We equip die-casting cells for small foundries, where a worker still lifts each hot casting out with tongs. We need a floor-standing horizontal transfer manipulator that takes the casting out of the open die and drops it beside the machine.

1. 40 a year, at a build cost of no more than 16,000 euros each, without the control cabinet.
2. Carry 5 kg, with its centre up to 150 mm from the grip. It is held by its round biscuit, 55 to 95 mm across, whose axis lies level and across the approach.
3. Reach 1,680 mm from the machine's fixed centre. Travel in at least 1,750 mm, within a band 15 mm wide, and in no more than 4 s.
4. Then move at least 100 mm sideways onto the biscuit, and draw it back off with 250 N. Up to 200 mm of extra depth during this move is fine.
5. Turn the casting from level to hanging down, then release it.
6. The biscuit's centre is 930 mm above the floor. Four M16 anchors stand on a 740 mm square.
7. Once anchored, the stand must still adjust 7 mm each way along the approach and 12 mm across it.
8. No higher than 1,600 mm, because hoses cross above. No heavier than 550 kg.
9. The cell is fenced, hot and wet with die spray. Our cabinet supplies 400 V three-phase, 24 V and air at 5 bar.
10. Losing air must not drop the casting. The control must know open, holding and missed.
11. Carry our two photocells at about 1,300 mm and two whisker switches at about 1,000 mm.
12. Bearings and other standard wearing parts must be catalogue items.

The maker is a general machine-building shop with two fitters. It has no gear-cutting machine and cannot grind long guideways.

## Design

**A long straight line with a turn at its end**

The load is small, 5 × 9.81 = 49 N, but it sits far out and the path has a corner. A two-stage slide is the obvious answer. For 1,750 mm each stage travels 875 mm and is longer by its overlap, the side move needs a cross slide with its own drive, and the long guideways stand in die spray. An arm with a motor at each joint can follow any path, but it needs at least two coordinated axes. At 16,000 euros I want one motor for both moves.

I choose a pantograph. Its short arms are 292.1 mm and its long ones 900 mm, so the jaws copy the path of a driven point 900 / 292.1 = 3.08 times larger. That point runs 674 mm straight and then round a quarter circle of 50 mm radius, on a table 693 mm high. The path is now a piece of bent steel, and the jaws follow it without a second axis.

The pads' centre stands 615 mm ahead of the front hand pin, where exact copying asks for 608. That 7 mm turns with the hand, and spreads the last 1,750 mm of the line over about 9 mm, or 12 at the centre of the largest biscuit. I accept this within the 15 mm band.

**A rack that goes round a corner**

The shop can't cut a rack, least of all a J-shaped one. I screw an ANSI 50 chain with bent tabs to a rail, and let a 15-tooth pinion walk along it. The rail is 14 mm C45 flat bar, bent and then milled to 12 mm along its upper band, so bending errors leave the running faces.

A carriage straddles the rail with two eccentric followers behind it and one roller in front, set to 0.05 mm of play a side. The followers stand 20 mm apart and ride the hook on a chord, so the outer face there is milled 0.4 mm further out. The pinion is turned, milled and induction hardened. Its teeth are only 6.5 mm wide in a 9.5 mm gap and sit 0.6 mm high, because I estimate 1.1 mm of sag there at full reach.

**Power without a motor on the arm**

A pull of 250 N at the jaws needs 250 × 3.08 = 770 N at the pinion. I rate the drive at 900 N, which is 900 × 0.0379 = 34 N·m. A 0.37 kW motor at 1,380 rpm gives 2.56 N·m, or 51 N·m after a 20:1 worm gearbox, so the gearbox and two chains may lose a third. Output at 69 rpm moves the pinion at about 270 mm/s and the jaws at 830 mm/s. A 30:1 gearbox would pull harder, but the way in would take 4.0 s before any ramp.

The geared motor weighs about 15 kg. On the carriage it would travel with its 400 V cable, so it stays in the pedestal. A hollow 30 mm shaft rises through the column, an 08B chain runs to the elbow, and a second chain runs back under the front link to the pinion. All four sprockets have 20 teeth, so folding the links doesn't turn the pinion. Chain pull is 34 / 0.0406 = 840 N. Each chain has a shoe that takes up 7 mm of wear. At the drive's peak I estimate 7.9 kN on the pinion shaft's lower 6305 bearing, against 11.6 kN static.

**Arms and stand**

The links are 65 × 5 mm S355 tube, welded 5 mm deep into milled blocks whose bearing seats are bored after welding. As a hard case I put the whole 30 kg hand at the jaws and let the pins pass no moment. The front hand pin then carries (49 + 294) × 907 / 292 = 1,065 N. Over 900 mm that gives 960 N·m, or 73 MPa in the tube. At the vent hole near the elbow, with a factor of three, it is about 200 MPa of 355. The short tube from column to elbow is bent and twisted by the same load and by the front link's own weight; I estimate 100 MPa at the column and 260 at its vent. The elbow pin, 40 mm across with a 27 mm bore, sees about 210 MPa of normalised C45's 305.

Every link pivot hangs a long arm to one side, so each has two taper roller bearings, a spacer sleeve cut to set the preload, and a grease nipple. Seal lips face outward, so old grease leaves past them. The head and the rear link share one 50 mm spindle on the column.

The pedestal is two welded boxes with 8 mm walls. A casting would need a pattern for only 40 a year. Walls of 25 mm, like the floor plate, would add over 100 kg and, on my piece-by-piece sum of 470 kg, pass 550. The lower box slides across the approach on slots with a jack screw, and the upper box slides along it on two tenons. Top plate, column flange and bracket are faced after welding. Bracket and table sit on two dowels, one in a hole and one in a slot, so pieces made apart go together.

**Turning and holding a hot casting**

The casting asks 49 × 0.15 = 7.4 N·m of the wrist. A single air vane, 40 mm long between radii of 18 and 45 mm, gives 0.5 × 40 × (45² − 18²) / 2 = 17 N·m at 5 bar. I allow 3 for its seals and rate it at 12. An electric wrist would put another motor in the heat. Housing, cover and vane are milled aluminium. The one-piece vane seal needs a rubber mould, the only mould here. Two M12 shock absorbers end the turn, at an estimated 7 J of their 9.

A 63 mm cylinder pushes the jaws shut with 3,117 mm² × 0.5 MPa = 1,560 N. Links turn two milled jaws with hardened, toothed vee pads. A 95 mm biscuit is clamped at 2.6 mm of the 16 mm stroke and a 55 mm one at 13.4. Two switches that watch the rod go off at 1.3 and 14.7, so open, holding and shut on nothing read differently. A pilot-operated check valve traps the closing air.

**Lines, assembly and service**

Cable and air rise through a fixed tube inside the main shaft, follow a conduit over the head, and drop in one hose to the rear link and the hand. Copper tube feeds the wrist; nylon loops take up its turn.

The fitters bolt down the lower box, and pass the geared motor in through the upper box's front wall. The gearbox seat floats 1.25 mm until the main shaft has centred it, and is then drawn tight. Table and rail follow, then rear link, front link with its chain astride the rail, head, rack chain, upper chain and hand. The wrist is built on the bench and clamped on. An access cover opens the junction board. The four cell sensors slide on 20 mm posts behind the table.

**Check against the brief**

- Volume and cost: not costed; the parts list must be priced against the 16,000 euros. One motor for two moves, the chain rack, welded boxes and bought bearings serve the aim.
- Payload: the tubes and the elbow pin stay below yield, by estimate. Fatigue isn't shown: the short tube's bending reverses as the arm folds, so its welds and vent must be worked out before release. Sag at the jaws is to be tested. So is the hold on a casting whose centre lies 150 mm out: the 36 mm wide pads resist tipping with 290 × 0.036 = 10 N·m against 7.4.
- Biscuit, 55 to 95 mm: met by geometry. Open jaws clear the largest by only about 5 mm a side, so height must be set with care.
- Reach: met, 1,689 mm with the pinion on its end pad. Stopped where the end switch first trips, it is about 1,674, so the control must creep on to the pad.
- Straight travel: met, about 1,970 mm from where the back switch trips. For the largest biscuit the band is about 12 mm over the last 1,750 mm and 13 over the whole travel; play adds to it.
- Time in: 2.7 s plus ramps, with the pinion's last 40 mm before the hook at a third of the speed; to be tested.
- Side move: met, 120 mm at the end switch and 154 on the pad, with at most 154 mm of extra depth.
- Pull: the drive gives 900 / 3.08 = 292 N before pivot friction. I estimate 290 to 400 N a jaw, so the teeth must bite like a friction of 250 / 580 = 0.43; to be tested. If they slip, the cylinder must grow.
- Turn of 90°: met, 12 N·m rated against 7.4.
- Grip height and anchors: the 740 mm square is met. The grip is at 931 mm before the arm sags; the sag has still to be calculated, as the jaws have only those 5 mm to spare. Screws in the floor plate's levelling threads, not in the model yet, can raise the machine to make up for it.
- Adjustment: met, 8 mm each way along, 15 forward and 24 back across.
- Height: met, 1,397 mm.
- Mass: estimated at 420 kg, and nearer 470 piece by piece; to be weighed.
- Heat and spray: to be tested. The track and lower chain are open, which also makes the fence essential. The lids lack gaskets and the bright steel lacks rust protection; both must be added.
- Supplies: met for voltages and pressure. The motor's inverter and the air's dump valve must sit in the cabinet, which the buyer has yet to confirm.
- Air loss: the check valve holds the jaws; leakage is to be tested. The wrist has no such valve and may sink to hanging, even inside the die. This stays open until its vane lines get check valves.
- Grip signals: met by geometry, but the largest and the smallest biscuit each stop the rod only 1.3 mm from a switching point, so both switches must be set with care.
- Cell sensors: met. Their clamps stand at 1,305 and 1,325 mm, and at 1,000 mm, and can slide.
- Catalogue wear parts: met for bearings and chains. Pinion, chain shoes, jaw pads and vane seal are ours; whether the buyer takes them as spares is to be asked.

The rack's 0.9 mm of backlash becomes 2.8 mm at the jaws. I accept it, as the chain's tabs need that room.

design.py (build123d, millimetres) builds the pieces and their assembly, and ends with product, the parts list, where each made piece names the folder of its shop programs. Its other words: bodies: what moves as one, the first standing still; joins: how the copies of a body hold; joints: a tree, each at 0 in the pose drawn; after: joints that move first; stops: copies that meet at the end of a range; loops: pins that close a linkage; couples: gears, screws, belts and cables; followers: pushed along until they touch; cables: drawn only; order: each copy with the way it comes from, and how far; show: about six seconds of the product at work; stands: false if it is held, hung or bolted down; mounted: what a wall, door or bench holds; pushed: stays until it is moved on; yearly: how many are made in a year; spec: the ratings, loads, sizes and flows of such a product; turn: leaves its place by turning; drives: what moves each axis; tools: tool points with their payload; unit: two parts of one bought reducer or screw. Part 1 of 5:

FILE: design.py
"""Pantograph transfer manipulator.

A pinion walks along a chain on a J-shaped rail. It sits on the front link of a parallelogram, which
magnifies its path about three times at the jaws: straight into the die, then sideways to pull the part.
The track and the lower chain are open, so the machine must work inside a fenced cell.
"""
import math
from functools import cache

from build123d import *


# Threads and screw seats
PITCH = {3: 0.5, 4: 0.7, 5: 0.8, 6: 1, 8: 1.25, 10: 1.5, 12: 1.75, 16: 2}
CLEAR = {3: 3.4, 4: 4.5, 5: 5.5, 6: 6.6, 8: 9, 10: 11, 12: 13.5, 16: 17.5}
HEAD_D = {3: 5.5, 4: 7, 5: 8.5, 6: 10, 8: 13, 10: 16, 12: 18, 16: 24}
KEY_AF = {3: 2.5, 4: 3, 5: 4, 6: 5, 8: 6, 10: 8, 12: 10, 16: 14}
COUNTERBORE = {5: 9.5, 6: 11, 8: 14}
LEAD = 0.5  # lead-in chamfer of seats, spigots and shaft ends
SLIP = 0.04  # taken off a spigot or shaft that slides in its bore
PRESS, BALL_PRESS, DOWEL_PRESS = 0.04, 0.028, 0.02  # taken off the bore for a taper bearing's cup, a ball bearing, a dowel
DOWEL_FLOAT = 1  # the second dowel of a pair stands in a slot, free by so much each way along the line between them
GLAND_THREAD = 20  # M20 x 1.5
AIR_THREAD, AIR_PITCH = 9.73, 0.907  # G1/8


def grid(x, y, cx=0, cy=0):
    """The corners of a rectangle, x and y to each side of its centre."""
    return [(cx + i * x, cy + j * y) for i in (-1, 1) for j in (-1, 1)]


def polar(r, angle):
    return r * math.cos(math.radians(angle)), r * math.sin(math.radians(angle))


def circle(d, count, start=0):
    return [polar(d / 2, start + 360 * k / count) for k in range(count)]


# Floor plate and jack
FLOOR, FLOOR_T = 790, 25
ANCHORS, LEVELLERS = grid(370, 370), grid(370, 265)
BOX, BOX_Y, WALL, CORNER_R = 480, 35, 8, 5  # the pedestal is centred 35 behind the column
FOOT_X, FOOT_Y, FLANGE_T, FLANGE_HOLE = 630, 560, 20, 400
SLOT_X, SLOT_Y, SLOT_L, SLOT_W = 288, -15, 380, 20
FOOT_SCREWS, FOOT_JACKS = grid(SLOT_X, 143, 0, 17), [(x, 270) for x in (-SLOT_X, SLOT_X)]
GUIDE_W, GUIDE_T, GUIDE_L = 20, 8, 530
GUIDE_SCREWS = [(0, y) for y in (-150, 0, 150)]
JACK_Y, JACK_Z, JACK_L = -364, 80, 240
JACK_W, JACK_H, JACK_T, JACK_FOOT, JACK_EAR = 60, 90, 28, 100, 12
JACK_SCREWS = [(x, 0) for x in (-41, 41)]

# Pedestal
FOOT_Z = FLOOR_T + FLANGE_T
MIDDLE, UPPER_Z, TOP_Z, PLATE_T = 570, 240, 560, 12
LOWER_H, UPPER_H = UPPER_Z - FLANGE_T - FOOT_Z, TOP_Z - PLATE_T - UPPER_Z
FRONT_Y, REAR_Y = BOX_Y - BOX / 2, BOX_Y + BOX / 2
WAY_W, WAY_DEEP, WAY_KEY_H, WAY_KEY_L, WAY_KEYS = 16, 6, 10, 36, [(-226, 0), (226, 0)]
LUG_L, LUG_W, LUG_T, LUG_X, LUG_SCREW_Y = 86, 40, 15, 197, 22
LUG_SCREWS = grid(LUG_X, BOX / 2 + LUG_SCREW_Y)
LUG_JACK_X, SIDE_SHIFT = 29, 8
CATCH_SCREWS = grid(269, 222)
TOP_X, TOP_Y, TOP_SHIFT, TOP_HOLES = 520, 560, 10, [(x, -258) for x in (-245, 50)]
FILLER_CAP = (11, 20)  # the capped nipple in the top plate's edge
HATCH_X, HATCH_Z, HATCH, HATCH_HOLE, SHEET = -18, 116, (370, 196), (320, 150), 2
HATCH_SCREWS = grid(173, 86)
HOOD_X, HOOD_W, HOOD_H, HOOD_L, HOOD_Z, HOOD_R = 67, 238, 169, 302, 247, 18
HOOD_RIM, HOOD_RIM_T, HOOD_NOTCH, HOOD_END_T, HOOD_EDGE = 22, 3, (45, 28), 5, 3
HOOD_SCREWS = [(x, z) for x in (-132, 132) for z in (44, 137)] + [(x, 182) for x in (-67, 67)]

# Main drive
WORM_X, WORM_Z, WORM_RATIO, GEARBOX_H = 63, 331, 20, 104
GEARBOX_Z, GEARBOX_SPIGOT, GEARBOX_SCREWS = WORM_Z - GEARBOX_H / 2, (80, 3), circle(95, 4, 45)
FILLER_OUTLET, FILLER_INLET = (-220, 0), (-30, -32)  # a line leads the nipple's grease from under the top plate to the worm gear
SHELF_W, SHELF_Z, SHELF_HOLE, SHELF_FACING = 200, GEARBOX_Z - 3, 130, (176, 2)
MOUNT_D, MOUNT_T, MOUNT_BOSS, MOUNT_BORE, MOUNT_FLOAT = 164, 10, 124, 56, 1.25  # the gearbox's seat
MOUNT_Z, MOUNT_SCREWS, MOUNT_CLIP = SHELF_Z - PLATE_T + SHELF_FACING[1] - MOUNT_T, circle(144, 4, 45), (-14, 72)
MOTOR_Y, MOTOR_FLANGE, MOTOR_SPIGOT, BELL_D = FRONT_Y - 14, 105, 70, 70  # IEC 71 B14
MOTOR_WAY, MOTOR_WAY_RISE = (180, 136), 9
SHIELD, SHIELD_SCREWS = (103, 146), [(97, -56), (97, 69)]
MOTOR_LEAD_HOLES = [(175, z) for z in (50, 110, 152)]  # motor, brake, encoder
COUPLING_Y, COUPLING_L, COUPLING_BORE = MOTOR_Y + 6, 66, 25
MAIN_D, MAIN_BORE, MAIN_Z, MAIN_KEY_L, MAIN_LEAD = 30, 18, 275.5, 50, 0.4
LINER_D, LINER_WALL, LINER_SEAT, HOLDER, HOLDER_SCREWS = 16, 1, 12, (124, 30, 16), [(-52, 0), (52, 0)]
SOCKET_Z, SIGNAL_X, POWER_X, AIR_X, EARTH = 90, 150, 90, 30, (60, 35)
BOARD, BOARD_X, BOARD_Z, BOARD_LIFT, BOARD_T = (150, 90), 110, 190, 10, 1.6
BOARD_SCREWS = grid(70, 40)
SENSORS = ["back switch", "slow switch", "end switch", "photocell 1", "photocell 2", "feeler 1", "feeler 2"]
BOARD_PLUGS = {  # x, y, ways
    "cabinet": (-42, -27, 14), "cabinet arm": (5, -27, 8), "arm": (45, -27, 10), "encoder": (58, 9, 5), "brake": (62, -9, 2),
    **{name: (18 * (k - 3), 27, 3) for k, name in enumerate(SENSORS)}}
SENSOR_HOLES = [(-150, 130), (145, 120), (205, 120), (175, 135), (205, 150), (175, 165), (205, 180)]

# Column
COLUMN_FLANGE, COLUMN_FLANGE_T, COLUMN_SCREWS = (210, 160), 14, grid(88, 58)
COLUMN_PILOT, COLUMN_FOOT_D, COLUMN_D, COLUMN_BORE = 100, 130, 110, 66
COLUMN_Z, COLUMN_STEP_Z, COLUMN_TOP = TOP_Z + COLUMN_FLANGE_T, 640, 776
SPINDLE_PILOT, SPINDLE_FLANGE_T, SPINDLE_SCREWS, COLUMN_SHIM = 70, 16, circle(90, 6, 30), 1

# Bracket, table and track
BASE_X, BASE_Y = 255, (-228, -84)
BASE_SCREWS = [(x, -216) for x in (-240, 0, 240)] + [(x, -105) for x in (-222, 0, 222)]  # the tap must pass the walls under the top plate
BASE_DOWELS = [(x, -216) for x in (-153, 153)]
WEB_Y, WEB_T, WEB_ENDS, WEB_FOOT, WEB_STRIP, WEB_TIP = -157, 10, (-412, 540), (-250, 255), 28, 6
RIB_X, RIB_FOOT_Y, RIB_TOP_Y, RIB_BACK_Y = 205, -214, -182, -90
TABLE_Z, TABLE_T = 693, 20
BASE_Z, BEAM_Z = TOP_Z + PLATE_T, TABLE_Z - TABLE_T - WEB_T
TABLE_X, TABLE_Y, EAR_X, EAR_Y, EAR_R = (-425, 615), (-188, -58), 445, -280, 40
BEAM_END = 545
TABLE_SCREWS = [(x, y) for y in (-176, -70) for x in (-400, -195, 0, 195)]
TABLE_DOWELS = [(x, -122) for x in (-300, 380)]
TRACK_Y, BACK_X, BEND_X, BEND_R = -145, -214, 460, 50  # the path of the pinion's axis
BEND_Y = TRACK_Y - BEND_R
RACK_PITCH, RACK_Z, RACK_PINS = 15.875, 731.5, range(-20, 42)
TAB_BACK, TAB_RISE, TAB_TOP, TAB_W, TAB_T, TAB_HOLE = 10.3, 15.9, 23, 12.7, 2, 5.2  # ANSI B29.1 No. 50, bent attachment A-1
TAB_Z = RACK_Z + TAB_RISE
PINION_N, PINION_HUB, PINION_NECK = 15, 44, 42
PINION_W, PINION_RISE = 6.5, 0.6  # narrow, and high in the chain: at full reach the arm sags 1.1 here
PINION_R = PINION_N * RACK_PITCH / 2 / math.pi
# The rollers run 0.8 outside the rolling circle and bear on the convex flanks only: 1,160 MPa at the rated force. 0.9 of backlash allows for the tabs' places
RACK_R, PINION_SEAT, PINION_WRAP, PINION_FLANK, PINION_TIP = PINION_R + 0.8, 5.5, 69, 18, 42.5
RAIL_GAP, RAIL_T, RAIL_H, RAIL_X, RAIL_LEG = round(RACK_R + TAB_BACK, 1), 12, 72, -360, 60
RAIL_BAR, RAIL_EDGE, RAIL_BAND, RAIL_RUN_ON = (14, RAIL_H), 1.5, 29, 8  # its upper band is milled after bending, and keeps its curve 8 degrees past the hook
RAIL_R = BEND_R + RAIL_GAP + RAIL_T / 2
RAIL_SCREWS = [(x, BEND_Y + RAIL_R) for x in range(-340, 461, 160)] + [(BEND_X + RAIL_R, BEND_Y - 40)]
STOP_W, STOP_H, STOP_Z, STOP_PAD, STOP_BLOCK, STOP_POST, STOP_THREAD = 44, 32, 18, 15, 14, 24, 12
STOP_SCREWS = [(0, y) for y in (-14, 14)]
STOP_POST_AT, STOP_ROD = (132, 39), (170, 100)  # back stop, end stop: post behind the pad's face, rod's length
# The back switch sees the carriage's dog from 35 before its pad; a brake stop from full speed takes 18.
# The slow switch cuts the speed to a third from 40 before the hook, and the end switch sees the dog from 11 before its pad
SWITCH_X, SWITCH_Y, SWITCH_Z, SWITCH_L, SWITCH_GAP = (BACK_X + 15, BEND_X - 20), BEND_Y + 10, 742, 50, 2.5
SWITCH_PLATE, SWITCH_T, SWITCH_SHIFT, SWITCH_SCREWS = (58, 80), 5, 7, [(x, TABLE_T / 2) for x in (-15, 15)]

# Pantograph
CHAIN_PITCH, SPROCKET_N = 12.7, 20  # 08B-1
SHORT, LONG = 23 * CHAIN_PITCH, 900
PINION_X = -22
BEARING_LINE = math.degrees(math.atan2(TRACK_Y, PINION_X))
FOLD = math.degrees(math.acos(math.hypot(PINION_X, TRACK_Y) / 2 / SHORT))
HEAD_ANGLE, LINK_ANGLE = BEARING_LINE + FOLD, BEARING_LINE - FOLD
LOW_Z, HIGH_Z, BLOCK_H = 794, 871, 75
DECK_Z = HIGH_Z + BLOCK_H
TUBE_D, TUBE_WALL, SOCKET, VENT = 65, 5, 5, 5.5
HUB_W, ELBOW_W, LOW_W = 130, 100, 74
ELBOW_FOOT_L, PINION_BLOCK_L, END_BLOCK_L, END_BLOCK_EDGE = 104, 100, 68, 6
TAIL_W, NOSE_L, NOSE_W, NOSE_H = 96, 106, 100, 89
REAR_VENT_X, VENT_X, HOSE_CLIPS = 700, 82, (300, 500, 700)
HOSE_D, HOSE_BRACKET, HOSE_ANCHOR, HOSE_TURN = 13, (40, 120, 5), (160, -95), 120  # the hose comes down near the column, where the swing hardly changes its span
HOSE_LOOP = (830, -175, -60)  # from the rear tube's axis: the bottom of the loop in which the hose follows the hand's turn

# Pivots: bearing to ISO 355 (bore, outside, width, cup's width, cone's width), seal (shaft, width), height of the upper cone's back
HUB_BEARING, HUB_SEAL, HUB_STACK = (50, 90, 21.75, 17, 20), (65, 10), 64  # leaves 1 under the lower hub's top seal
ELBOW_BEARING, ELBOW_SEAL, ELBOW_STACK = (40, 68, 19, 14.5, 19), (50, 8), 65
HAND_BEARING, HAND_SEAL, HAND_STACK = (30, 55, 17, 13, 17), (40, 7), 75
HUB_GREASE, ELBOW_GREASE = ("-X", -HUB_W / 2, [(0, 38)]), ("+Y", ELBOW_W / 2, [(0, 37)])  # face, level and place of each nipple
TAIL_GREASE, NOSE_GREASE = (("+Y", width / 2, [(0, 53)]) for width in (TAIL_W, NOSE_W))
PIN_TOP, SHAFT_TOP, SHAFT_D = 949, 976, 25
HUB_NUT, ELBOW_NUT = (50, 70, 11), (40, 58, 9)  # KM 10, KM 8
ELBOW_SEAT, ELBOW_PRESS, ELBOW_HEAD, NUT_ROOM = 52, 0.06, (58, 5), (74, 8)
MAIN_BUSH, ELBOW_BUSH = (30, 38, 30), (25, 30, 25)
KEY_W, KEY_H, KEY_DEEP = 8, 7, 4  # DIN 6885; at the sprockets they bear 41 MPa at the rated force and 83 at the peak
SPROCKET_L, SPROCKET_T, SPROCKET_HUB, SPROCKET_SCREW_Z = 22, 7.2, 52, 14
UNDER_Z, OVER_Z = 781, PIN_TOP + 1 + SPROCKET_L  # outer faces of the lower and upper sprockets
ELBOW_PIN_Z = UNDER_Z + SPROCKET_L + 1.2  # a shim and the shaft's end play
ELBOW_CLIP, PIVOT_CLIP = (23.9, 1.2, 4.4), (15.2, 1, 3.7)  # DIN 471: groove, thickness, width
LINK_BEARING = (25, 62, 17)  # 6305: the lower one carries 7.9 kN at the drive's peak, of its static 11.6
CARRIAGE_BEARING, GUIDE_BEARING = (25, 47, 12), (6, 19, 12)  # 6005; track roller NATR6, which carries 1.4 kN in a brake stop, of its static 4.4
LOW_RACE_Z, HIGH_RACE_Z = UNDER_Z + SPROCKET_L, 846
PINION_Z, PINION_KEY_Z, PINION_KEY_L = 707, 735, 45
CARRIAGE_Z, CARRIAGE_T, CARRIAGE_W, CARRIAGE_L, CARRIAGE_DROP, CARRIAGE_BOSS = 768, 7, 58, 80, 9, (56, 6)
CARRIAGE_RACE_Z = CARRIAGE_Z - CARRIAGE_BOSS[1]
ROLLER_D, ROLLER_STUD, ROLLER_GRIP, ROLLER_WELL, ROLLER_PLAY = 16, 16, 9, 15.5, 0.05  # cam follower CFH6: its eccentric stud sets the play
ROLLER_X, ROLLER_Y, GUIDE_Y = 10, RAIL_GAP + RAIL_T + ROLLER_D / 2 + ROLLER_PLAY, RAIL_GAP - GUIDE_BEARING[1] / 2 - ROLLER_PLAY
ROLLERS = [(-ROLLER_X, ROLLER_Y), (ROLLER_X, ROLLER_Y)]
DOG, DOG_SCREWS = (40, 42), [(x, -CARRIAGE_DROP / 2) for x in (-16, 16)]
WASHER_T, PIN_WASHER_D, SHAFT_WASHER_D, RACE_D, CARRIAGE_RACE_D = 7, 40, 34, 33, 31
# A tensioner bears on the rollers inside each chain; its travel takes up 7 mm, or 0.9 % of wear
TENSIONER_X, TENSIONER_T, TENSIONER_TRAVEL, TENSIONER_SCREWS = 140, 5, 24, [(-28, 0), (28, 0)]
TENSIONER_FACE, TENSIONER_BACK, TENSIONER_RAMP = (68, 36.3), (42, -33), (16, 7)
SEAT_L, SEAT_W, HEAD_SEAT_H, LINK_SEAT_H = 80, 16, 25, 12
CAP_D, CAP_H, CAP_EDGE, CAP_SCREWS = 92, 22, 4, circle(74, 3, 90)

# Chain case, conduit and junction box
CASE_R, CASE_END_R, STANDOFF_L, LID_T, LID_EDGE = 90, 66, 30, 4, 2
LID_BUSH, LID_BUSH_FLANGE = (LINER_D, 18, 6), (24, 1)
LID_Z = DECK_Z + SHEET + STANDOFF_L
HUB_TAPS, ELBOW_TAPS = [(-54, -54), (-54, 54), (0, -58), (0, 58)], [(41, -41), (41, 41)]
CASE_POSTS = HUB_TAPS + [(SHORT + x, y) for x, y in ELBOW_TAPS]
BOSS_D, BOSS_TOP_D, BOSS_STEP, BOSS_H, BOSS_BORE, BOSS_SCREWS = 50, 54, 37, 96, 23, circle(37, 3)
BOSS_VENT_Z, CONDUIT_TURN, CONDUIT_HOLE = 16, 23, 18
LINE_HOLE, AIR_LINE_X, BOSS_TIE_Z = 15, -42, 40
BOSS_Z = LID_Z + LID_T
CONDUIT_D, CONDUIT_WALL, CONDUIT_Z, CONDUIT_TAIL, CONDUIT_X, CONDUIT_R = 32, 2, 1088, 45, -238, 80
JUNCTION, JUNCTION_X, JUNCTION_Z, JUNCTION_SEAT, JUNCTION_WALL = (90, 50, 46), -15, 1347, 12, 8
JUNCTION_SCREWS, JUNCTION_AIR, JUNCTION_HOSE_Z, JUNCTION_NECK = grid(39.5, 19.5, JUNCTION_X), (-42, 0), 29, (40, 12)

# Hand
VALVE_BOX, VALVE_BOX_GAP, VALVE_BOX_Z, VALVE_BOX_WALL, VALVE_BOX_FLOOR = (66, 70, 94), 40, 896, 7, 12
VALVE_BOX_POSTS, VALVE_LID_SCREWS = [(-11, -8), (18, -8)], grid(27.5, 29.5)
VALVE_SCREWS, VALVE_WAY, VALVE_SIDE_WAYS = [(-16, 12), (-16, -20)], (16, 14), [(16, 44), (-4, 36)]
VALVE_HOSE, VALVE_FITTING_Z, VALVE_ISLAND_Z = (-4, 60), 28, 30
HAND_BOARD, HAND_BOARD_LIFT, HAND_BOARD_SCREWS, HAND_PLUG_H = (46, 48), 6, grid(18.5, 21), 9.6  # on the valve lid's inside
HAND_PLUGS = {"arm": (-2, -12, 10), "rolled": (15, -14, 3), "held": (15, -7, 3), "open": (15, 0, 3), "upright": (15, 7, 3), "valves": (15, 14, 5)}  # x, y, ways
WRIST_Z = 931

# Wrist and gripper, along the wrist's axis from the front pin
PLATE_AT, NECK_AT, COLLAR_AT, ADAPTOR_AT, VANE_AT, COVER_AT, OUTPUT_AT = NOSE_L / 2, 76, 93, 134, 163, 223, 250
BARREL_AT, BODY_AT, CHEEK_AT, PIVOT_AT = 262, 306, 426, 538
WRIST_PLATE, NECK_PILOT, NECK_FLANGE, NECK_FLANGE_T, NECK_D = 126, 30, 108, 8, 90
NECK_BORE, NECK_FLOOR, NECK_SLIT, NECK_SLIT_L, ADAPTOR_SPIGOT = 80, 10, 2, 46, 47
PLATE_SCREWS, PLATE_DOWELS, NECK_SCREWS = grid(24, 27, 0, -15), [(-40, -15), (40, -15)], grid(45, 45)
MANIFOLD, MANIFOLD_PORTS, MANIFOLD_INLET_Z, MANIFOLD_SCREW_X, MANIFOLD_SUNK = (56, 24, 32), [(-7, 17), (7, 7)], 21, (-20, 20), 2
COLLAR_D, COLLAR_L, COLLAR_SLIT, COLLAR_EAR, COLLAR_SCREW_X, COLLAR_TURN = 114, 27, 8, (72, 40), 63, 205
ROUND_D, ADAPTOR_BORE, ADAPTOR_TURN, ADAPTOR_SCREWS, ADAPTOR_DOWEL = 98, 34, 35, circle(60, 4, 45), (-30, 0)
ADAPTOR_DOWEL_DEEP = 11
LOCK_AT, LOCK_TURN, LOCK_SEAT = COLLAR_AT + COLLAR_L / 2, COLLAR_TURN - 180, 1.5  # the screw through collar and neck into the adaptor
VANE_BOX, COVER_T, COVER_SCREWS, COVER_DOWELS, COVER_DOWEL_DEEP = 106, 10, grid(46, 46), [(-38, -14), (38, -14)], 9
# The vane motor gives 3.4 N m a bar: 17 at 5 bar, of which its seals take 3
CHAMBER_R, CHAMBER_L, CHAMBER_HALF, CHAMBER_CORNER, ROLL = 45, 40, 75, 7.5, 90
CHAMBER_MID = COVER_AT - CHAMBER_L / 2
ROTOR_D, ROTOR_BORE, ROTOR_GAP, ROTOR_KEY, ROTOR_KEY_DEEP = 36, 22, 0.3, (6, 6, 28), 3.5  # DIN 6885
VANE_T, VANE_PLAY, VANE_ROOT_R = 14, 0.5, 5.2
VANE_SEAL, SEAL_SQUEEZE, SEAL_GROOVE, SEAL_RING, SEAL_RING_GROOVE, SEAL_LIP, SEAL_VEE = 4, 0.6, 5, 31, 3.2, 0.25, 1
SEAL_SEAT, SHOE_CORD, SHOE_L, SHOE_SEAT = VANE_SEAL - SEAL_SQUEEZE, 4, CHAMBER_L + 1, 5.5
SHOE_Y = (SHOE_SEAT - ROTOR_D) / 2 - SHOE_CORD + SEAL_SQUEEZE
VANE_PORT_X, VANE_PORT_Y, VANE_PORT_Z, COVER_RING = 38, 18, 46, 94
FRONT_BEARING, REAR_BEARING, FRONT_RACE_AT, REAR_RACE_AT = (25, 47, 12), (17, 40, 12), 237, 165  # the rear one alone locates the shaft
# Two dowels in the output flange end the roll on two shock absorbers, which brake it over the last 18 degrees: 7 J of their 9
ROLL_DOWEL, ROLL_DOWEL_SEAT, ROLL_DOWEL_R, ROLL_DOWEL_TURN, ROLL_GROOVE = (8, 24), 8, 31.5, 79, 10
ROLL_DOWELS = [polar(ROLL_DOWEL_R, angle) for angle in (ROLL_DOWEL_TURN, -ROLL_DOWEL_TURN - ROLL)]
ABSORBER_D, ABSORBER_L, ABSORBER_STROKE, ABSORBER_X, ABSORBER_LUG = 12, 62, 10, ROLL_DOWELS[0][0] + ROLL_DOWEL[0] / 2, 79
ABSORBER_WAYS = [(y, 239) for y in (31, -31)]
LINE_CLIP_D, LINE_CLIP = 10, (-16, 200)  # holds the gripper's lines on the vane housing's far side
CAM_D, CAM_CORE, CAM_LOBE, CAM_FOOT, CAM_L, ROLL_SWITCH_AT, ROLL_SWITCH_GAP = 32, 22, 6, (24, 8), 18, 152, 0.7
BARREL, CYLINDER_D, BARREL_RING, STROKE = 86, 63, 68, 16
BARREL_SCREWS, BODY_SCREWS = grid(29, 29), grid(37, 37)
SPIGOT, ROD_D, ROD_SEAT, PORT_R = 2, 16, 10, 22
PISTON_AT, PISTON_L = BARREL_AT + SPIGOT, BODY_AT - BARREL_AT - 2 * SPIGOT - STROKE
BODY_FLANGE, BODY_FLANGE_T, BODY_D, BODY_STEP, NOSE_D, NOSE_TIP_D, TONGUE_L = 94, 14, 93, 85, 89, 76, 16
BODY_PORT_Z, HELD_SWITCH_Z, OPEN_SWITCH_Z, ROD_RING_Z, ROD_BUSH = 28, 54, 86, 6, (16, 18, 20)
# A biscuit of 95 is clamped at 2.6 of the stroke and one of 55 at 13.4. Each jaw switch watches one edge of the rod, and slides 3 each way to be set on it:
# the first goes off at 14.7 (shut on nothing), the second at 1.3 (no longer open)
SWITCH_STROKES, ROD_NECK, ROD_LAND, JAW_SWITCH_GAP = (14.7, 1.3), 10, 22, 1
SLIDE_ENDS, SLIDE_W, SLIDE_T, SLIDE_SEAT, SLIDE_SCREW, SLIDE_SHIFT, SLIDE_WAY = (-12, 26), 16, 4, 43.5, 16, 3, 11
JAW_T, JAW_PLAY, CHEEK_T, CHEEK_W, EAR_D = 25, 0.2, 12, 48, 32
CHEEK_SCREWS = [(y, 9) for y in (-16, 16)]
GUARD_X, GUARD_HALF, GUARD_T, GUARD_FOLD, GUARD_LEAN, GUARD_SCREWS = (19, 45, 94), (46, 55), 1.5, 25, 8, [(35, 0), (80, 0)]
PIVOT_Y, PIVOT_D, PIVOT_HEAD, JAW_BUSH = 25, 16, 30, (16, 18, 25)
CHEEK_X = JAW_T / 2 + JAW_PLAY
PIVOT_GRIP = 2 * (CHEEK_X + CHEEK_T) + 0.2
CROSS_AT, CROSS_Y, CROSS_R, LINK_T, LINK_R, LINK_PIN = 455, 35, 11, 6, 10, 8
JAW_TAIL, JAW_HUB_R, JAW_KNEE, JAW_TIP, JAW_BACK, JAW_FACE, JAW_THROAT = (-33, 23), 22, 17, 108, 61, 43, 39
PAD_AT, PAD_L, PAD_W, PAD_SCREW_X = 77, 66, 36, (-17, 17)
# The vee is skewed against the jaw's swing: on a biscuit of 95 its flanks stand at 26 and 19 degrees, on one of 55 at 10 and 35
PAD_VEE, PAD_REAR, PAD_FRONT, PAD_ROUND = (-3, 11), (30, 22), (15, 18), 10  # its root (x, height); each flank's angle and height
PAD_TOOTH, PAD_PITCH = 1.5, 2
LINK_RUN, LINK_RISE = PIVOT_AT + JAW_TAIL[0] - CROSS_AT, PIVOT_Y + JAW_TAIL[1] - CROSS_Y
LINK_L = math.hypot(LINK_RUN, LINK_RISE)

# Sensor posts
POST_PAIRS, POST_ANGLE, POST_GAP, POST_D, POST_TOP = [(313, 272), (483, 272)], 42, 66, 20, 1392
POST_CAP_D, POST_CAP_L, POST_CAP_BORE = 24, 40, 25
POSTS = [(x + dx, y + dy) for x, y in POST_PAIRS for dx, dy in (polar(-POST_GAP / 2, POST_ANGLE), polar(POST_GAP / 2, POST_ANGLE))]
POST_SHELF, POST_SHELF_AT, POST_SHELF_SCREWS = (400, 130), (335, 255), grid(35, 26, 185, 230)
CLAMP, CLAMP_SCREW_X, CELL_Z, FEELER_Z = (104, 30, 26), (-11, 11), (1325, 1305), 1000


# ---------------------------------------------------------------- features

STANDING = (Align.CENTER, Align.CENTER, Align.MIN)
FACING = {"+Z": (0, 0, 0), "-Z": (180, 0, 0), "+X": (0, 90, 0), "-X": (0, -90, 0), "+Y": (-90, 0, 0), "-Y": (90, 0, 0)}


def on(face, level, points=((0, 0),)):
    """Places on a face, each with its z pointing out of the work; points give the two other coordinates."""
    k = "XYZ".index(face[1])
    return [Location((*p[:k], level, *p[k:]), FACING[face]) for p in points]


def shifted(points, x, y):
    return [(a + x, b + y) for a, b in points]


def revolved(points, mode=Mode.ADD):
    """Revolves a half section (radius, z) about z."""
    with BuildSketch(Plane.XZ, mode=Mode.PRIVATE) as half:
        Polygon(*points, align=None)
    return revolve(half.sketch, Axis.Z, mode=mode)


def turned(start, *steps, lead=LEAD):
    """A stepped round from z = start; each step is (diameter, z of its end). Outer edges are chamfered."""
    radii, points = [0, *(d / 2 for d, _ in steps), 0], []
    for z, a, b in zip([start, *(z for _, z in steps)], radii, radii[1:]):
        c = lead if abs(b - a) > lead + 0.1 else abs(b - a)
        points += [(a, z), (b - c, z), (b, z + lead)] if b > a else [(a, z - lead), (a - c, z), (b, z)]
    revolved([p for p, q in zip(points, [None, *points]) if q is None or math.dist(p, q) > 1e-6])


def sink(places, *section):
    """Cuts a round recess of the section (radius, depth) at each place."""
    tool = revolved([(0, 0), *((r, -z) for r, z in section), (0, -section[-1][1])], Mode.PRIVATE)
    with Locations(*places):
        add(tool, mode=Mode.SUBTRACT)


def drilled(places, d, depth):
    sink(places, (d / 2, 0), (d / 2, depth))


def bored(places, d, depth, lead=LEAD):
    """A fitted seat with its lead-in."""
    sink(places, (d / 2 + lead, 0), (d / 2, lead), (d / 2, depth))


def dowel_slot(place, d, depth):
    """For a dowel that only clocks the piece: as wide as the dowel, and longer along x."""
    with BuildSketch(place, mode=Mode.PRIVATE) as slot:
        SlotCenterToCenter(2 * DOWEL_FLOAT, d)
    extrude(slot.sketch, -depth, mode=Mode.SUBTRACT)
    with BuildSketch(place, mode=Mode.PRIVATE) as mouth:
        SlotCenterToCenter(2 * DOWEL_FLOAT, d + 2 * LEAD)
    extrude(mouth.sketch, -LEAD, taper=45, mode=Mode.SUBTRACT)


def doweled(places, d, depth):
    """For a pair of dowels in line along x: a reamed hole locates the piece, and a slot of the same width clocks it."""
    bored(places[:1], d, depth)
    dowel_slot(places[1], d, depth)


def tapped(places, m, engaged, pitch=None):
    """A blind thread for a screw that enters so far, with the drill's run-out under it."""
    pitch = pitch or PITCH[m]
    depth = math.ceil(engaged + 1.6 * pitch)
    sink(places, (m / 2, 0), (m / 2, depth), ((m - pitch) / 2, depth), ((m - pitch) / 2, depth + math.ceil(1.6 * pitch)))


def counterbored(places, m, depth, sunk):
    sink(places, (COUNTERBORE[m] / 2, 0), (COUNTERBORE[m] / 2, sunk), (CLEAR[m] / 2, sunk), (CLEAR[m] / 2, depth))


def countersunk(places, m, depth):
    sink(places, (1.12 * m, 0), (CLEAR[m] / 2, 1.12 * m - CLEAR[m] / 2), (CLEAR[m] / 2, depth))


def groove(outside, inside, z, width):
    revolved([(inside / 2, z), (outside / 2, z), (outside / 2, z + width), (inside / 2, z + width)], Mode.SUBTRACT)


def keyway(d, z, length):
    """A DIN 6885 keyway in a shaft along z, on its +y side."""
    with BuildSketch(Plane((0, d / 2 - KEY_DEEP, z), (0, 0, 1), (0, 1, 0)), mode=Mode.PRIVATE) as slot:
        SlotOverall(length, KEY_W)
    extrude(slot.sketch, KEY_DEEP + 1, mode=Mode.SUBTRACT)


def end_keyway(d, z):
    """For a sprocket's square-ended key, centred on z and running out of the shaft's end."""
    keyway(d, z, 2 * SPROCKET_L + KEY_W)


def plate(x, y, t, r=2, at=(0, 0)):
    with BuildSketch(mode=Mode.PRIVATE) as flat:
        with Locations(at):
            RectangleRounded(x, y, r) if r else Rectangle(x, y)
    extrude(flat.sketch, t)


def window(x, y, t, r, at=(0, 0), z=0):
    with BuildSketch(Plane.XY.offset(z), mode=Mode.PRIVATE) as flat:
        with Locations(at):
            RectangleRounded(x, y, r) if r else Rectangle(x, y)
    extrude(flat.sketch, t, mode=Mode.SUBTRACT)


def hexagon(af, z, height, mode=Mode.ADD):
    with BuildSketch(Plane.XY.offset(z), mode=Mode.PRIVATE) as flat:
        RegularPolygon(af / 2, 6, major_radius=False)
    extrude(flat.sketch, height, mode=mode)


def bar(d, z0, z1, mode=Mode.ADD):
    with Locations((0, 0, z0)):
        Cylinder(d / 2, z1 - z0, align=STANDING, mode=mode)


def tube_socket(face, level):
    bored(on(face, level, [(0, BLOCK_H / 2)]), TUBE_D + 0.2, SOCKET)


def bearing_seats(bearing, seal, stack, height):
    """Seats for a seal and two taper roller bearings, back to back on a shoulder."""
    _, outside, width, *_ = bearing
    drilled(on("+Z", height), outside - 9, height)
    bored(on("-Z", 0), outside - PRESS, seal[1] + 1 + width, 1)
    bored(on("+Z", height), outside - PRESS, height - stack + width, 1)


def grease_way(nipple, bearing):
    """From a nipple's seat into the room between the two bearings; the seals' lips point outward, so that old grease lifts them and leaves."""
    drilled(on(*nipple), 5, abs(nipple[1]) - bearing[1] / 2 + 6)
    tapped(on(*nipple), 6, 5.5)


def switch_way(places, radius, inner):
    """An M8 switch's hole in a round of that radius: a seat for its nut, clearance, and 12 of thread down to the inner radius."""
    sink(places, (8.5, 0), (8.5, 1), (4.5, 1), (4.5, radius - inner - 12), (4, radius - inner - 12), (4, radius - inner + 2))


def along_track(s):
    """The place on the chain's pitch line at s (x, on the straight); its y points at the rail."""
    radius = BEND_R + RACK_R
    turn = min(max(s - BEND_X, 0) / radius, math.pi / 2)
    return Pos(BEND_X, BEND_Y) * Rot(0, 0, -math.degrees(turn)) * Pos(s - BEND_X - turn * radius, radius)


def rack_links():
    """The middle of each link of the rack chain; inner and outer links take turns."""
    pins = [along_track(PINION_X + k * RACK_PITCH).position for k in RACK_PINS]
    return [Location((p + q) / 2, math.degrees(math.atan2(q.Y - p.Y, q.X - p.X))) for p, q in zip(pins, pins[1:])]


def tab_places(z):
    """Where the rack's screws meet the rail's face."""
    return [link * Pos(0, TAB_BACK, z) * Rot(90, 0, 0) for link in rack_links()[1::2]]


def stop_places():
    """The faces of the back and the end stop; x points away from the pinion."""
    return [Location((BACK_X - PINION_HUB / 2, TRACK_Y, 0), 180), Location((BEND_X + BEND_R, BEND_Y - PINION_HUB / 2, 0), -90)]


def stop_posts():
    return [stop * Pos(far + STOP_POST / 2, 0) for stop, far in zip(stop_places(), STOP_POST_AT)]


def switch_places():
    """On the table's lower edge, under the back, the slow and the end switch; y points up, z away from the table."""
    edges = [((x, TABLE_Y[1], 0), 180) for x in SWITCH_X] + [((TABLE_X[1], SWITCH_Y, 0), 90)]
    return [Location(at, turn) * Rot(90, 0, 0) for at, turn in edges]


def case_outline(inset):
    """The chain case in plan: two arcs and their tangents."""
    big, small = CASE_R - inset, CASE_END_R - inset
    x, y = polar(1, math.degrees(math.acos((CASE_R - CASE_END_R) / SHORT)))
    with BuildSketch(mode=Mode.PRIVATE) as outline:
        with BuildLine():
            ThreePointArc((big * x, big * y), (-big, 0), (big * x, -big * y))
            Line((big * x, -big * y), (SHORT + small * x, -small * y))
            ThreePointArc((SHORT + small * x, -small * y), (SHORT + small, 0), (SHORT + small * x, small * y))
            Line((SHORT + small * x, small * y), (big * x, big * y))
        make_face()
    return outline.sketch


# ---------------------------------------------------------------- floor plate and lower box

def make_floor_plate():
    with BuildPart() as p:
        plate(FLOOR, FLOOR, FLOOR_T, 4)
        drilled(on("+Z", FLOOR_T, ANCHORS), CLEAR[16], FLOOR_T)
        drilled(on("+Z", FLOOR_T, LEVELLERS + FOOT_SCREWS), 16, FLOOR_T)
        tapped(on("+Z", FLOOR_T, shifted(GUIDE_SCREWS, 0, BOX_Y)), 6, 8)
        tapped(on("+Z", FLOOR_T, shifted(JACK_SCREWS, 0, JACK_Y)), 8, 13)
    return p.part


def make_guide_key():
    with BuildPart() as p:
        Box(GUIDE_W, GUIDE_L, GUIDE_T, align=STANDING)
        countersunk(on("+Z", GUIDE_T, GUIDE_SCREWS), 6, GUIDE_T)
    return p.part


def make_jack_bracket():
    with BuildPart() as p:
        Box(JACK_FOOT, JACK_T, JACK_EAR, align=STANDING)
        Box(JACK_W, JACK_T, JACK_H, align=STANDING)
        fillet(p.edges().filter_by(Axis.Y).group_by(Axis.Z)[1].sort_by(Axis.X)[1:3], 4.3)
        drilled(on("-Y", -JACK_T / 2, [(0, JACK_Z - FLOOR_T)]), CLEAR[16], JACK_T)
        drilled(on("+Z", JACK_EAR, JACK_SCREWS), CLEAR[8], JACK_EAR)
    return p.part


def make_foot_flange():
    with BuildPart() as p:
        plate(FOOT_X, FOOT_Y, FLANGE_T, 4)
        window(FLANGE_HOLE + 30, FLANGE_HOLE + 30, FLANGE_T, 30)
        with BuildSketch():
            with Locations(*[(x, SLOT_Y - BOX_Y) for x in (-SLOT_X, SLOT_X)]):
                SlotCenterToCenter(SLOT_L, SLOT_W, rotation=90)
        extrude(amount=FLANGE_T, mode=Mode.SUBTRACT)
        window(GUIDE_W + 0.2, FOOT_Y, GUIDE_T + 0.5, 0)
        drilled(on("+Z", FLANGE_T, shifted(FOOT_JACKS, 0, -BOX_Y)), 16, FLANGE_T)
    return p.part


def wall(height, *corners):
    """An edge that makes a corner of the box (-1 left, 1 right) is round; the others butt against the next wall. z points outward."""
    left, right = (side * (BOX / 2 - WALL * (side not in corners)) for side in (-1, 1))
    with BuildSketch(Plane.XZ, mode=Mode.PRIVATE) as plan:
        with Locations(((left + right) / 2, WALL / 2)):
            Rectangle(right - left, WALL)
        for side in corners:
            fillet(plan.vertices().sort_by_distance((side * BOX / 2, WALL, 0))[0], CORNER_R)
    extrude(plan.sketch, height, (0, 1, 0))


def make_lower_wall():
    with BuildPart() as p:
        wall(LOWER_H, -1)
    return p.part


def make_jack_wall():
    with BuildPart() as p:
        wall(LOWER_H, -1)
        drilled(on("+Z", WALL, [(0, JACK_Z - FOOT_Z)]), CLEAR[16], WALL)
    return p.part


def make_middle_flange():
    with BuildPart() as p:
        plate(MIDDLE, MIDDLE, FLANGE_T, 4)
        window(FLANGE_HOLE, FLANGE_HOLE, FLANGE_T, 30)
        window(MIDDLE, WAY_W, WAY_DEEP, 0, z=FLANGE_T - WAY_DEEP)
        drilled(on("+Z", FLANGE_T, LUG_SCREWS + CATCH_SCREWS), 16, FLANGE_T)
        drilled(on("+Z", FLANGE_T, WAY_KEYS), 5, FLANGE_T)
    return p.part


# ---------------------------------------------------------------- upper box and covers

def way_notch():
    window(WAY_W + 0.3, 2 * (WAY_KEY_H - WAY_DEEP + 1), WALL, 0)


def make_motor_wall():
    with BuildPart() as p:
        wall(UPPER_H, -1, 1)
        window(*MOTOR_WAY, WALL, 15, (WORM_X, WORM_Z + MOTOR_WAY_RISE - UPPER_Z))  # the geared motor goes in here, in one piece
        drilled(on("+Z", WALL, [(WORM_X + side * x, WORM_Z - UPPER_Z + y) for side in (-1, 1) for x, y in SHIELD_SCREWS]), 5, WALL)
        drilled(on("+Z", WALL, MOTOR_LEAD_HOLES), 16, WALL)  # M16 x 1.5
        drilled(on("+Z", WALL, shifted(HOOD_SCREWS, HOOD_X, HOOD_Z - UPPER_Z)), 5, WALL)
    return p.part


def make_motor_shield():  # two of them close the wall round the motor's neck
    with BuildPart() as p:
        plate(*SHIELD, SHEET, 4, (SHIELD[0] / 2 + 0.2, MOTOR_WAY_RISE))
        bar(BELL_D + 6, 0, SHEET, Mode.SUBTRACT)
        drilled(on("+Z", SHEET, SHIELD_SCREWS), CLEAR[5], SHEET)
    return p.part


def make_side_wall():
    with BuildPart() as p:
        wall(UPPER_H)
        way_notch()
    return p.part


def make_socket_wall():
    with BuildPart() as p:
        wall(UPPER_H, -1, 1)
        drilled(on("+Z", WALL, [(SIGNAL_X, SOCKET_Z), (POWER_X, SOCKET_Z)]), GLAND_THREAD, WALL)
        drilled(on("+Z", WALL, [(AIR_X, SOCKET_Z)]), 12, WALL)
        drilled(on("+Z", WALL, [EARTH]), 6, WALL)
        drilled(on("+Z", WALL, shifted(BOARD_SCREWS, BOARD_X, BOARD_Z)), 3, WALL)
    return p.part


def make_hatch_wall():
    with BuildPart() as p:
        wall(UPPER_H)
        way_notch()
        window(*HATCH_HOLE, WALL, 15, (HATCH_X, HATCH_Z))
        drilled(on("+Z", WALL, shifted(HATCH_SCREWS, HATCH_X, HATCH_Z)), 5, WALL)
    return p.part


def make_drive_shelf():  # its underside is faced after welding, square to the column
    with BuildPart() as p:
        plate(BOX - 2 * WALL, SHELF_W, PLATE_T, 0)
        drilled(on("+Z", PLATE_T), SHELF_HOLE, PLATE_T)
        drilled(on("-Z", 0), *SHELF_FACING)
        drilled(on("+Z", PLATE_T, MOUNT_SCREWS), 8, PLATE_T)
    return p.part


def make_gearbox_seat():  # carries the gearbox and the guide tube; it floats under the shelf until the main shaft has centred it
    height = GEARBOX_Z - MOUNT_Z
    with BuildPart() as p:
        turned(0, (MOUNT_D, MOUNT_T), (MOUNT_BOSS, height))
        drilled(on("+Z", height), MOUNT_BORE, height)
        bored(on("+Z", height), GEARBOX_SPIGOT[0], GEARBOX_SPIGOT[1] + 1)
        drilled(on("-Z", 0, GEARBOX_SCREWS), CLEAR[8], height)
        drilled(on("-Z", 0, MOUNT_SCREWS), 8 + 2 * MOUNT_FLOAT, MOUNT_T)
        drilled(on("-Z", 0, [MOUNT_CLIP]), 5, MOUNT_T)
        tapped(on("-Z", 0, HOLDER_SCREWS), 5, 9)
    return p.part


def make_lug():
    with BuildPart() as p:
        plate(LUG_L, LUG_W, LUG_T, 0, (0, -LUG_W / 2))
        with BuildSketch():
            with Locations((0, -LUG_SCREW_Y)):
                SlotCenterToCenter(2 * SIDE_SHIFT, CLEAR[16])  # under the washer
        extrude(amount=LUG_T, mode=Mode.SUBTRACT)
        drilled(on("+Z", LUG_T, [(LUG_JACK_X, -LUG_SCREW_Y)]), 8, LUG_T)
    return p.part


def make_top_plate():
    with BuildPart() as p:
        plate(TOP_X, TOP_Y, PLATE_T, 4, (0, TOP_SHIFT))
        bored(on("+Z", PLATE_T), COLUMN_PILOT, PLATE_T)
        drilled(on("+Z", PLATE_T, COLUMN_SCREWS), 12, PLATE_T)
        drilled(on("+Z", PLATE_T, BASE_SCREWS + POST_SHELF_SCREWS), 10, PLATE_T)
        bored(on("+Z", PLATE_T, BASE_DOWELS), 8 - DOWEL_PRESS, PLATE_T)
        drilled(on("+Z", PLATE_T, TOP_HOLES), CLEAR[6], PLATE_T)
        drilled(on("+Z", PLATE_T, SENSOR_HOLES), 16, PLATE_T)  # M16 x 1.5
        filler = on("-X", -TOP_X / 2, [(0, PLATE_T / 2)])
        drilled(filler, 5, TOP_X / 2 + FILLER_OUTLET[0] + 5)
        tapped(filler, 6, 5.5)
        tapped(on("-Z", 0, [FILLER_OUTLET]), 5, 5)
    return p.part


def make_access_cover():
    with BuildPart() as p:
        plate(*HATCH, SHEET, 5)
        drilled(on("+Z", SHEET, HATCH_SCREWS), CLEAR[5], SHEET)
    return p.part


def hood_outline(grow, bottom=0):
    """The motor cover seen from the front: round at its upper corners."""
    with BuildSketch(mode=Mode.PRIVATE) as outline:
        with Locations((0, bottom)):
            Rectangle(HOOD_W + 2 * grow, HOOD_H + grow - bottom, align=(Align.CENTER, Align.MIN))
        fillet(outline.vertices().group_by(Axis.Y)[-1], HOOD_R + min(grow, 4))
    return outline.sketch


def make_motor_cover():
    """Open below, for cooling air; notched to pass the lugs."""
    with BuildPart() as p:
        extrude(hood_outline(0), HOOD_L - HOOD_END_T)
        extrude(hood_outline(-SHEET), HOOD_L, mode=Mode.SUBTRACT)
        window(HOOD_W, 2 * HOOD_NOTCH[1], HOOD_NOTCH[0], 0)
    return p.part


def make_motor_cover_end():
    with BuildPart() as p:
        extrude(hood_outline(0), HOOD_END_T)
        fillet(p.edges().group_by(Axis.Z)[-1], HOOD_EDGE)
    return p.part


def make_motor_cover_rim():
    with BuildPart() as p:
        extrude(hood_outline(HOOD_RIM, HOOD_NOTCH[1]), HOOD_RIM_T)
        extrude(hood_outline(-SHEET), HOOD_RIM_T, mode=Mode.SUBTRACT)
        drilled(on("+Z", HOOD_RIM_T, HOOD_SCREWS), CLEAR[5], HOOD_RIM_T)
    return p.part


def make_junction_board():
    with BuildPart() as p:
        plate(*BOARD, BOARD_T, 0)
        drilled(on("+Z", BOARD_T, BOARD_SCREWS), 3.2, BOARD_T)
    return p.part


# ---------------------------------------------------------------- column and main shaft

def make_column_flange():
    with BuildPart() as p:
        plate(*COLUMN_FLANGE, COLUMN_FLANGE_T, 4)
        bored(on("+Z", COLUMN_FLANGE_T), COLUMN_PILOT, COLUMN_FLANGE_T)
        drilled(on("+Z", COLUMN_FLANGE_T, COLUMN_SCREWS), CLEAR[12], COLUMN_FLANGE_T)
    return p.part


def make_column():
    height, spigot = COLUMN_TOP - COLUMN_SHIM - COLUMN_Z, COLUMN_FLANGE_T + 8
    with BuildPart() as p:
        turned(-spigot, (COLUMN_PILOT - SLIP, 0), (COLUMN_FOOT_D, COLUMN_STEP_Z - COLUMN_Z), (COLUMN_D, height), lead=1)
        bar(COLUMN_BORE, -spigot, height, Mode.SUBTRACT)
        bored(on("+Z", height), SPINDLE_PILOT, 8)
        tapped(on("+Z", height, SPINDLE_SCREWS), 8, 13)
    return p.part


def make_column_shim():  # cut from sheet of 0.3 to 2, to set the pinion's height in the rack
    with BuildPart() as p:
        bar(COLUMN_D - 2, 0, COLUMN_SHIM)
        drilled(on("+Z", COLUMN_SHIM), SPINDLE_PILOT + 1, COLUMN_SHIM)
        drilled(on("+Z", COLUMN_SHIM, SPINDLE_SCREWS), CLEAR[8], COLUMN_SHIM)
    return p.part


def make_spindle():
    top, nut = PIN_TOP - COLUMN_TOP, HIGH_Z + HUB_STACK - COLUMN_TOP
    with BuildPart() as p:
        turned(-6, (SPINDLE_PILOT - SLIP, 0), (COLUMN_D, SPINDLE_FLANGE_T), (HUB_SEAL[0], LOW_Z + HUB_SEAL[1] + 1 - COLUMN_TOP), (HUB_BEARING[0], top), lead=1)
        groove(HUB_BEARING[0], HUB_BEARING[0] - 2.4, nut - 3.5, 3.15)  # relief of the M50 x 1.5 thread
        bar(MAIN_D + 2, -6, top, Mode.SUBTRACT)
        bored(on("+Z", top), *MAIN_BUSH[1:])
        counterbored(on("+Z", SPINDLE_FLANGE_T, SPINDLE_SCREWS), 8, SPINDLE_FLANGE_T, 9)
    return p.part


def make_hub_spacer():
    length = HIGH_Z + HUB_SEAL[1] + 1 - LOW_Z - HUB_STACK
    with BuildPart() as p:
        turned(0, (HUB_SEAL[0], length), lead=1)
        bored(on("+Z", length), HUB_BEARING[0] + 0.1, length)
    return p.part

def make_main_shaft():
    with BuildPart() as p:
        turned(0, (MAIN_D - SLIP, SHAFT_TOP - MAIN_Z), lead=MAIN_LEAD)
        bar(MAIN_BORE, 0, SHAFT_TOP - MAIN_Z, Mode.SUBTRACT)
        keyway(MAIN_D, WORM_Z - MAIN_Z, MAIN_KEY_L)
        end_keyway(MAIN_D, OVER_Z - MAIN_Z)
    return p.part


def make_guide_tube():  # stands still in the main shaft, held at both ends, and keeps the lines off its turning wall
    length = LID_Z - LID_BUSH_FLANGE[1] + LID_BUSH[2] - MOUNT_Z + LINER_SEAT
    with BuildPart() as p:
        bar(LINER_D, 0, length)
        bar(LINER_D - 2 * LINER_WALL, 0, length, Mode.SUBTRACT)
    return p.part


def make_tube_holder():
    _, width, height = HOLDER
    with BuildPart() as p:
        Box(*HOLDER, align=STANDING)
        bored(on("+Z", height), LINER_D + 0.2, LINER_SEAT)
        bored(on("-Z", 0), LINER_D - 2 * LINER_WALL, height, 1)
        drilled(on("+Z", height, HOLDER_SCREWS), CLEAR[5], height)
        drilled(on("-Y", -width / 2, [(0, height - LINER_SEAT / 2)]), 6, width / 2)
    return p.part


# ---------------------------------------------------------------- bracket, table and track

def make_bracket_base():
    with BuildPart() as p:
        plate(2 * BASE_X, BASE_Y[1] - BASE_Y[0], PLATE_T, 2, (0, sum(BASE_Y) / 2))
        drilled(on("+Z", PLATE_T, BASE_SCREWS), CLEAR[10], PLATE_T)
        doweled(on("-Z", 0, BASE_DOWELS), 8, PLATE_T)
    return p.part


def make_bracket_web():
    height, inner = BEAM_Z - BASE_Z, RIB_X + WEB_T / 2
    with BuildPart() as p:
        with BuildSketch():
            Polygon((WEB_FOOT[0], 0), (WEB_FOOT[1], 0), (WEB_ENDS[1], height - WEB_TIP), (WEB_ENDS[1], height), (WEB_ENDS[0], height), (WEB_ENDS[0], height - WEB_TIP), align=None)
            Rectangle(2 * inner, 2 * (height - WEB_STRIP), mode=Mode.SUBTRACT)
        extrude(amount=WEB_T)
    return p.part


def make_bracket_rib():
    height = BEAM_Z - BASE_Z
    with BuildPart() as p:
        with BuildSketch():
            Polygon((RIB_FOOT_Y - WEB_Y, 0), (RIB_BACK_Y - WEB_Y, 0), (RIB_BACK_Y - WEB_Y, height), (RIB_TOP_Y - WEB_Y, height), align=None)
            with Locations((0, height)):
                Rectangle(WEB_T + 0.2, 2 * WEB_STRIP, mode=Mode.SUBTRACT)  # takes the web's strip
        extrude(amount=WEB_T)
    return p.part


def make_bracket_top():
    with BuildPart() as p:
        plate(BEAM_END - TABLE_X[0], TABLE_Y[1] - TABLE_Y[0], WEB_T, 2, ((BEAM_END + TABLE_X[0]) / 2, sum(TABLE_Y) / 2))
        drilled(on("+Z", WEB_T, TABLE_SCREWS), 8, WEB_T)
        bored(on("+Z", WEB_T, TABLE_DOWELS), 8 - DOWEL_PRESS, WEB_T)
        drilled(on("+Z", WEB_T, BASE_SCREWS[3:]), 22, WEB_T)  # for the driver
    return p.part


def make_table():
    posts = [(post * Pos(at)).position for post in stop_posts() for at in STOP_SCREWS]
    with BuildPart() as p:
        with BuildSketch() as flat:
            Polygon((TABLE_X[0], TABLE_Y[0]), (EAR_X, TABLE_Y[0]), (EAR_X, EAR_Y), (TABLE_X[1], EAR_Y), (TABLE_X[1], TABLE_Y[1]), (TABLE_X[0], TABLE_Y[1]), align=None)
            fillet(flat.vertices().sort_by_distance((EAR_X, TABLE_Y[0], 0))[0], EAR_R)
        extrude(amount=TABLE_T)
        drilled(on("+Z", TABLE_T, TABLE_SCREWS), CLEAR[8], TABLE_T)
        doweled(on("-Z", 0, TABLE_DOWELS), 8, TABLE_T)
        drilled(on("+Z", TABLE_T, [(v.X, v.Y) for v in posts]), 6, TABLE_T)
        counterbored(on("-Z", 0, RAIL_SCREWS), 6, TABLE_T, 7)
        tapped([place * Pos(at) for place in switch_places() for at in SWITCH_SCREWS], 5, 11)
    return p.part


def rail_band():
    """The running faces in plan. Round the hook the outer one stands 0.4 further out, as the two followers ride there on a chord."""
    inner, outer = BEND_R + RAIL_GAP, math.hypot(ROLLER_X, BEND_R + ROLLER_Y) - ROLLER_D / 2 - ROLLER_PLAY
    start, end = (math.sqrt(outer ** 2 - (inner + RAIL_T) ** 2), inner + RAIL_T), polar(outer, -RAIL_RUN_ON)
    with BuildSketch(Plane((BEND_X, BEND_Y, 0), (1, 0, 0), (0, 0, 1)), mode=Mode.PRIVATE) as band:
        with BuildLine():
            Polyline((0, inner), (RAIL_X - BEND_X, inner), (RAIL_X - BEND_X, inner + RAIL_T), start)
            RadiusArc(start, end, outer)
            Polyline(end, (end[0], -RAIL_LEG), (inner, -RAIL_LEG), (inner, 0))
            RadiusArc((0, inner), (inner, 0), inner)
        make_face()
        fillet(band.vertices().sort_by_distance((*start, 0))[0], 40)
    return band.sketch


def make_rail():
    width, height = RAIL_BAR
    with BuildPart() as p:
        with BuildLine(Plane.XY.offset(height / 2)):
            FilletPolyline((RAIL_X, BEND_Y + RAIL_R), (BEND_X + RAIL_R, BEND_Y + RAIL_R), (BEND_X + RAIL_R, BEND_Y - RAIL_LEG), radius=RAIL_R)
        with BuildSketch(Plane.YZ.offset(RAIL_X)):
            with Locations((BEND_Y + RAIL_R, height / 2)):
                RectangleRounded(width, height, RAIL_EDGE)
        sweep()
        split(bisect_by=Plane.XY.offset(RAIL_H - RAIL_BAND), keep=Keep.BOTTOM)
        extrude(up(RAIL_H - RAIL_BAND) * rail_band(), RAIL_BAND, (0, 0, 1))
        tapped(on("-Z", 0, RAIL_SCREWS), 6, 12)
        drilled(on("+Z", RAIL_H, RAIL_SCREWS), 6 - PITCH[6], RAIL_H)  # right through, so that screws hold it down while its faces are milled
        drilled([place * Pos(0, 0, 1) for place in tab_places(TAB_Z - TABLE_Z)], 4, RAIL_T + 2)
    return p.part


def make_stop_post():
    with BuildPart() as p:
        Box(STOP_POST, STOP_W, STOP_H, align=STANDING)
        drilled(on("+X", STOP_POST / 2, [(0, STOP_Z)]), CLEAR[10], STOP_POST)
        drilled(on("+Z", STOP_H, STOP_SCREWS), CLEAR[6], STOP_H)
    return p.part


def make_stop_block():
    with BuildPart() as p:
        Box(STOP_BLOCK, STOP_W - 8, STOP_H, align=STANDING)
        drilled(on("+X", STOP_BLOCK / 2, [(0, STOP_Z)]), 10, STOP_BLOCK)
    return p.part


def make_stop_pad():
    with BuildPart() as p:
        plate(STOP_H - 8, STOP_W - 12, STOP_PAD)
    return p.part


def make_switch_plate():  # its slots let the switch follow the stop
    with BuildPart() as p:
        plate(*SWITCH_PLATE, SWITCH_T, 3, (0, SWITCH_PLATE[1] / 2))
        with BuildSketch():
            with Locations(*SWITCH_SCREWS):
                SlotCenterToCenter(2 * SWITCH_SHIFT, CLEAR[5])
        extrude(amount=SWITCH_T, mode=Mode.SUBTRACT)
        drilled(on("+Z", SWITCH_T, [(0, SWITCH_Z - TABLE_Z + TABLE_T)]), 12, SWITCH_T)
    return p.part


# ---------------------------------------------------------------- links

def make_hub():
    with BuildPart() as p:
        Box(HUB_W, HUB_W, BLOCK_H, align=STANDING)
        bearing_seats(HUB_BEARING, HUB_SEAL, HUB_STACK, BLOCK_H)
        tube_socket("+X", HUB_W / 2)
        tapped(on("+Z", BLOCK_H, HUB_TAPS), 5, 6)
        grease_way(HUB_GREASE, HUB_BEARING)
    return p.part


def make_elbow_block():
    with BuildPart() as p:
        Box(ELBOW_W, ELBOW_W, BLOCK_H, align=STANDING)
        drilled(on("+Z", BLOCK_H), *NUT_ROOM)  # for the nut's socket
        bearing_seats(ELBOW_BEARING, ELBOW_SEAL, ELBOW_STACK, BLOCK_H - NUT_ROOM[1])
        tube_socket("-X", -ELBOW_W / 2)
        tapped(on("+Z", BLOCK_H, ELBOW_TAPS), 5, 6)
        grease_way(ELBOW_GREASE, ELBOW_BEARING)
    return p.part


def make_elbow_foot():
    shoulder = ELBOW_PIN_Z + ELBOW_HEAD[1] - LOW_Z
    with BuildPart() as p:
        Box(ELBOW_FOOT_L, LOW_W, BLOCK_H, align=STANDING)
        drilled(on("-Z", 0), ELBOW_HEAD[0] + 1, shoulder)
        bored(on("-Z", shoulder), ELBOW_SEAT, BLOCK_H, 1)
        tube_socket("+X", ELBOW_FOOT_L / 2)
    return p.part


def make_pinion_block():
    with BuildPart() as p:
        Box(PINION_BLOCK_L, LOW_W, BLOCK_H, align=STANDING)
        drilled(on("+Z", BLOCK_H), LINK_BEARING[1] - 6, BLOCK_H)
        bored(on("-Z", 0), LINK_BEARING[1] - BALL_PRESS, LOW_RACE_Z + LINK_BEARING[2] - LOW_Z, 1)
        bored(on("+Z", BLOCK_H), LINK_BEARING[1] - BALL_PRESS, LOW_Z + BLOCK_H - HIGH_RACE_Z, 1)
        tube_socket("+X", PINION_BLOCK_L / 2)
        tube_socket("-X", -PINION_BLOCK_L / 2)
    return p.part


def make_end_block():
    with BuildPart() as p:
        Box(END_BLOCK_L, LOW_W, BLOCK_H, align=STANDING)
        chamfer(p.edges().filter_by(Axis.Z).group_by(Axis.X)[-1], END_BLOCK_EDGE)
        bored(on("+Z", BLOCK_H), HAND_BEARING[0], BLOCK_H, 1)
        tube_socket("-X", -END_BLOCK_L / 2)
    return p.part


def make_tail_block():
    with BuildPart() as p:
        Box(TAIL_W, TAIL_W, BLOCK_H, align=STANDING)
        bearing_seats(HAND_BEARING, HAND_SEAL, HAND_STACK, BLOCK_H)
        tube_socket("+X", TAIL_W / 2)
        tapped(on("+Z", BLOCK_H, CAP_SCREWS), 5, 9)
        tapped(on("-X", -TAIL_W / 2, [(y, VALVE_BOX_Z - HIGH_Z + x) for x, y in VALVE_BOX_POSTS]), 6, 10)
        grease_way(TAIL_GREASE, HAND_BEARING)
    return p.part
